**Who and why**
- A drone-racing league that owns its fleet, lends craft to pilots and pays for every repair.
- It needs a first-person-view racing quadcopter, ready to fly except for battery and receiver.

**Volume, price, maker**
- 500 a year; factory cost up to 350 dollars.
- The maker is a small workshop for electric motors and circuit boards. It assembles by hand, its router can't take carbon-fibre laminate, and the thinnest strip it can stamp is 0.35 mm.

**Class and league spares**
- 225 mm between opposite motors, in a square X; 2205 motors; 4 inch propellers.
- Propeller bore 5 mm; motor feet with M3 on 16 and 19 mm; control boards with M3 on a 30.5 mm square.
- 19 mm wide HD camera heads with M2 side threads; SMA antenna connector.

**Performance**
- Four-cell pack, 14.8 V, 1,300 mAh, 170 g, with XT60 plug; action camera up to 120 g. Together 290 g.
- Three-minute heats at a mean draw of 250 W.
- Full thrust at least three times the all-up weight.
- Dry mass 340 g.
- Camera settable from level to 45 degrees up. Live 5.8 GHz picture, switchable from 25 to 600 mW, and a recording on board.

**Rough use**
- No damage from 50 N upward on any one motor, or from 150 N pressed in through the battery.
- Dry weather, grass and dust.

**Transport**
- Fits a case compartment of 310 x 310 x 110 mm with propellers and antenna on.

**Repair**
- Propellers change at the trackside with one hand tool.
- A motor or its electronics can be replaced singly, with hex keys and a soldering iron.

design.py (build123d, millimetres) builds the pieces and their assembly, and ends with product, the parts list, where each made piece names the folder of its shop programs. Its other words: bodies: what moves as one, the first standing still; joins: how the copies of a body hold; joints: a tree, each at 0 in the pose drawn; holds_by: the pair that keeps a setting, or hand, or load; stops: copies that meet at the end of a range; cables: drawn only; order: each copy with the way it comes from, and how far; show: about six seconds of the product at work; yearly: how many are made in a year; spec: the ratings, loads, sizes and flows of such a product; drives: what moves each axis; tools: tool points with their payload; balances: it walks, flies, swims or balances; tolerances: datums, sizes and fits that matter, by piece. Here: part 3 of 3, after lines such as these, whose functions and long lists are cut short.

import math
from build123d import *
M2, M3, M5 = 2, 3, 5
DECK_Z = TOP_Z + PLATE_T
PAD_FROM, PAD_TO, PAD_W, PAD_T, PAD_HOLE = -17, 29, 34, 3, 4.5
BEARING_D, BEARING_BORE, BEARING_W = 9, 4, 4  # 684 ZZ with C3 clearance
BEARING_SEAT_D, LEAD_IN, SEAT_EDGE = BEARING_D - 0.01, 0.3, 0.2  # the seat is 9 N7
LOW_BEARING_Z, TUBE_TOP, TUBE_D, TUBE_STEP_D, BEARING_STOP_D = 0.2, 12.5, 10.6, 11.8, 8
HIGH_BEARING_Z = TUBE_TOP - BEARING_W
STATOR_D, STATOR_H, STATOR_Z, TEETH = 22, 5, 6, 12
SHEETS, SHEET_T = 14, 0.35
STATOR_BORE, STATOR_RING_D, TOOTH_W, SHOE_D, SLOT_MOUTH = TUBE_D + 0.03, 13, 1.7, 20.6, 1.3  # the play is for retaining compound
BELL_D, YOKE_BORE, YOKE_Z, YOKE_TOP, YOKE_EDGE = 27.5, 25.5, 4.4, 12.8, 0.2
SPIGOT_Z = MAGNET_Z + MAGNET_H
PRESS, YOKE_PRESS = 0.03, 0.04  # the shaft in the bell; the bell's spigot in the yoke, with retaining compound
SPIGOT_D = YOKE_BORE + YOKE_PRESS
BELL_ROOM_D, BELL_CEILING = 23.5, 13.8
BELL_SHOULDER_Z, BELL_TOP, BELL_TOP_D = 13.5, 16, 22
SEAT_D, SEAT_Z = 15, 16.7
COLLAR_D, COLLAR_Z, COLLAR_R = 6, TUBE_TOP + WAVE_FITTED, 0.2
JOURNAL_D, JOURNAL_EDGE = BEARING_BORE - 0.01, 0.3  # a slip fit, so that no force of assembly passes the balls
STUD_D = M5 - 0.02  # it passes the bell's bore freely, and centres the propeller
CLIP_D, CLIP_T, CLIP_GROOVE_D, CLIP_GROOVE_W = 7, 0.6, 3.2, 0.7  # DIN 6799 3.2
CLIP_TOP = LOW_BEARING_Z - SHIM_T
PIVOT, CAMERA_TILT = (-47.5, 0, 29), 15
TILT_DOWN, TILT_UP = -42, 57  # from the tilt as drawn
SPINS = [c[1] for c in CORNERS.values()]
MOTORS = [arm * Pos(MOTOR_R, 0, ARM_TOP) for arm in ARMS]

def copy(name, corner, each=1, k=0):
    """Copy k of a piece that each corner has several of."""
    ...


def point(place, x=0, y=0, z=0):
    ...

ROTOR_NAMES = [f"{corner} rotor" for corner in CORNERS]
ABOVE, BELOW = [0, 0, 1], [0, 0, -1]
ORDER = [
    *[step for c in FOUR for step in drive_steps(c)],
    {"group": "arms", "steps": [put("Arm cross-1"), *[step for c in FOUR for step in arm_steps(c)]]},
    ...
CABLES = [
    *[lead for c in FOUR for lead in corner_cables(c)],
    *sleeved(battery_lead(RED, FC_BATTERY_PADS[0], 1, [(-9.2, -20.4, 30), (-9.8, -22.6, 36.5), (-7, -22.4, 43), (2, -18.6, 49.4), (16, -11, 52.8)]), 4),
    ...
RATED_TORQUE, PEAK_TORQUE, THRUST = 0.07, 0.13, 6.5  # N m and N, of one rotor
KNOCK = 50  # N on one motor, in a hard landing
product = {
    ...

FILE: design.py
    "joints": [*[{"name": name, "type": "hinge", "on": "frame", "moves": name, "at": point(m, z=STATOR_Z), "axis": [0, 0, 1]} for name, m in zip(ROTOR_NAMES, MOTORS)],
               {"name": "camera tilt", "type": "hinge", "on": "frame", "moves": "camera", "at": list(PIVOT), "axis": [0, 1, 0], "range": [TILT_DOWN, TILT_UP],
                "holds_by": ["Camera spacer-1", "Camera cheek-1"]}],

    "stops": [{"joint": "camera tilt", "at": TILT_DOWN, "between": ["Lens cap-1", "Bottom plate-1"]},
              {"joint": "camera tilt", "at": TILT_UP, "between": ["Camera shell-1", "Top plate-1"]}],
    # 2600 rpm/V gives 3.7 mN m/A: 19 A lasting, 24 A at full throttle, 35 A while the rotor speeds up; 30,000 rpm under load
    "drives": [{"joint": name, "by": [copy("Stator winding", c), copy("Rotor yoke", c)], "rated": RATED_TORQUE, "peak": PEAK_TORQUE, "speed": 180000, "brake": False}
               for c, name in enumerate(ROTOR_NAMES)],
    "tools": [{"on": "Battery pad-1", "at": [(PAD_FROM + PAD_TO) / 2, 0, DECK_Z + PAD_T], "payload_kg": 0.29}],  # battery and action camera
    "balances": True,
    "tolerances": {
        "Motor shaft": {"general": "ISO 2768-fH", "datums": [[COLLAR_D / 2 - 0.4, 0, COLLAR_Z], [JOURNAL_D / 2, 0, STATOR_Z]],
                        "features": [{"at": [JOURNAL_D / 2, 0, STATOR_Z], "size": "js5", "ra": 0.4}, {"at": [(M5 + PRESS) / 2, 0, BELL_TOP - 1], "size": "js5", "position": 0.01},
                                     {"at": [STUD_D / 2, 0, SEAT_Z + 2], "size": "h6", "position": 0.01},
                                     {"at": [(CLIP_GROOVE_D + JOURNAL_D) / 4, 0, CLIP_TOP - CLIP_T], "place": 0.04}]},
        "Motor bell": {"general": "ISO 2768-fH", "datums": [[COLLAR_D, 0, BELL_CEILING], [M5 / 2, 0, BELL_TOP - 1]],
                       "features": [{"at": [M5 / 2, 0, BELL_TOP - 1], "size": "H6"}, {"at": [SPIGOT_D / 2, 0, YOKE_TOP - 0.5], "size": "js7", "position": 0.02}]},
        "Rotor yoke": {"general": "ISO 2768-fH", "features": [{"at": [YOKE_BORE / 2, 0, SPIGOT_Z], "size": "H7"}]},
        "Stator sheet": {"general": "ISO 2768-fH", "features": [{"at": [-STATOR_BORE / 2, 0, SHEET_T / 2], "size": "H10"}]},
        "Motor base": {"general": "ISO 2768-fH", "datums": [[(BEARING_STOP_D + BEARING_D) / 4, 0, HIGH_BEARING_Z], [BEARING_SEAT_D / 2, 0, HIGH_BEARING_Z + BEARING_W / 2]],
                       "features": [*[{"at": [BEARING_SEAT_D / 2, 0, z + BEARING_W / 2], "size": [-0.009, 0.006], "position": 0.02} for z in (LOW_BEARING_Z, HIGH_BEARING_Z)],
                                    {"at": [TUBE_D / 2, 0, STATOR_Z + STATOR_H / 2], "size": "h7", "position": 0.02},
                                    {"at": [(BEARING_STOP_D + BEARING_D) / 4, 0, LOW_BEARING_Z + BEARING_W], "place": 0.03}]}},
    "cables": CABLES,
    "order": ORDER,
    "show": [{"move": {"camera tilt": -CAMERA_TILT}, "seconds": 0.7}, {"move": {"camera tilt": 45 - CAMERA_TILT}, "seconds": 1},
             {"move": {name: 360 * spin for name, spin in zip(ROTOR_NAMES, SPINS)}, "seconds": 1.3, "steady": True},
             {"move": {name: 2520 * spin for name, spin in zip(ROTOR_NAMES, SPINS)}, "seconds": 3, "steady": True},
             {"move": {"camera tilt": 0}, "seconds": 0.6}],
    "spec": {"grams": 340, "volts": 14.8, "watts": 250,  # the mean draw of a race
             "loads": [{"on": "Motor base-1", "newtons": THRUST, "way": ABOVE}, {"on": "Motor base-3", "newtons": KNOCK, "way": ABOVE},
                       {"joint": ROTOR_NAMES[0], "newton_metres": PEAK_TORQUE}]},
}
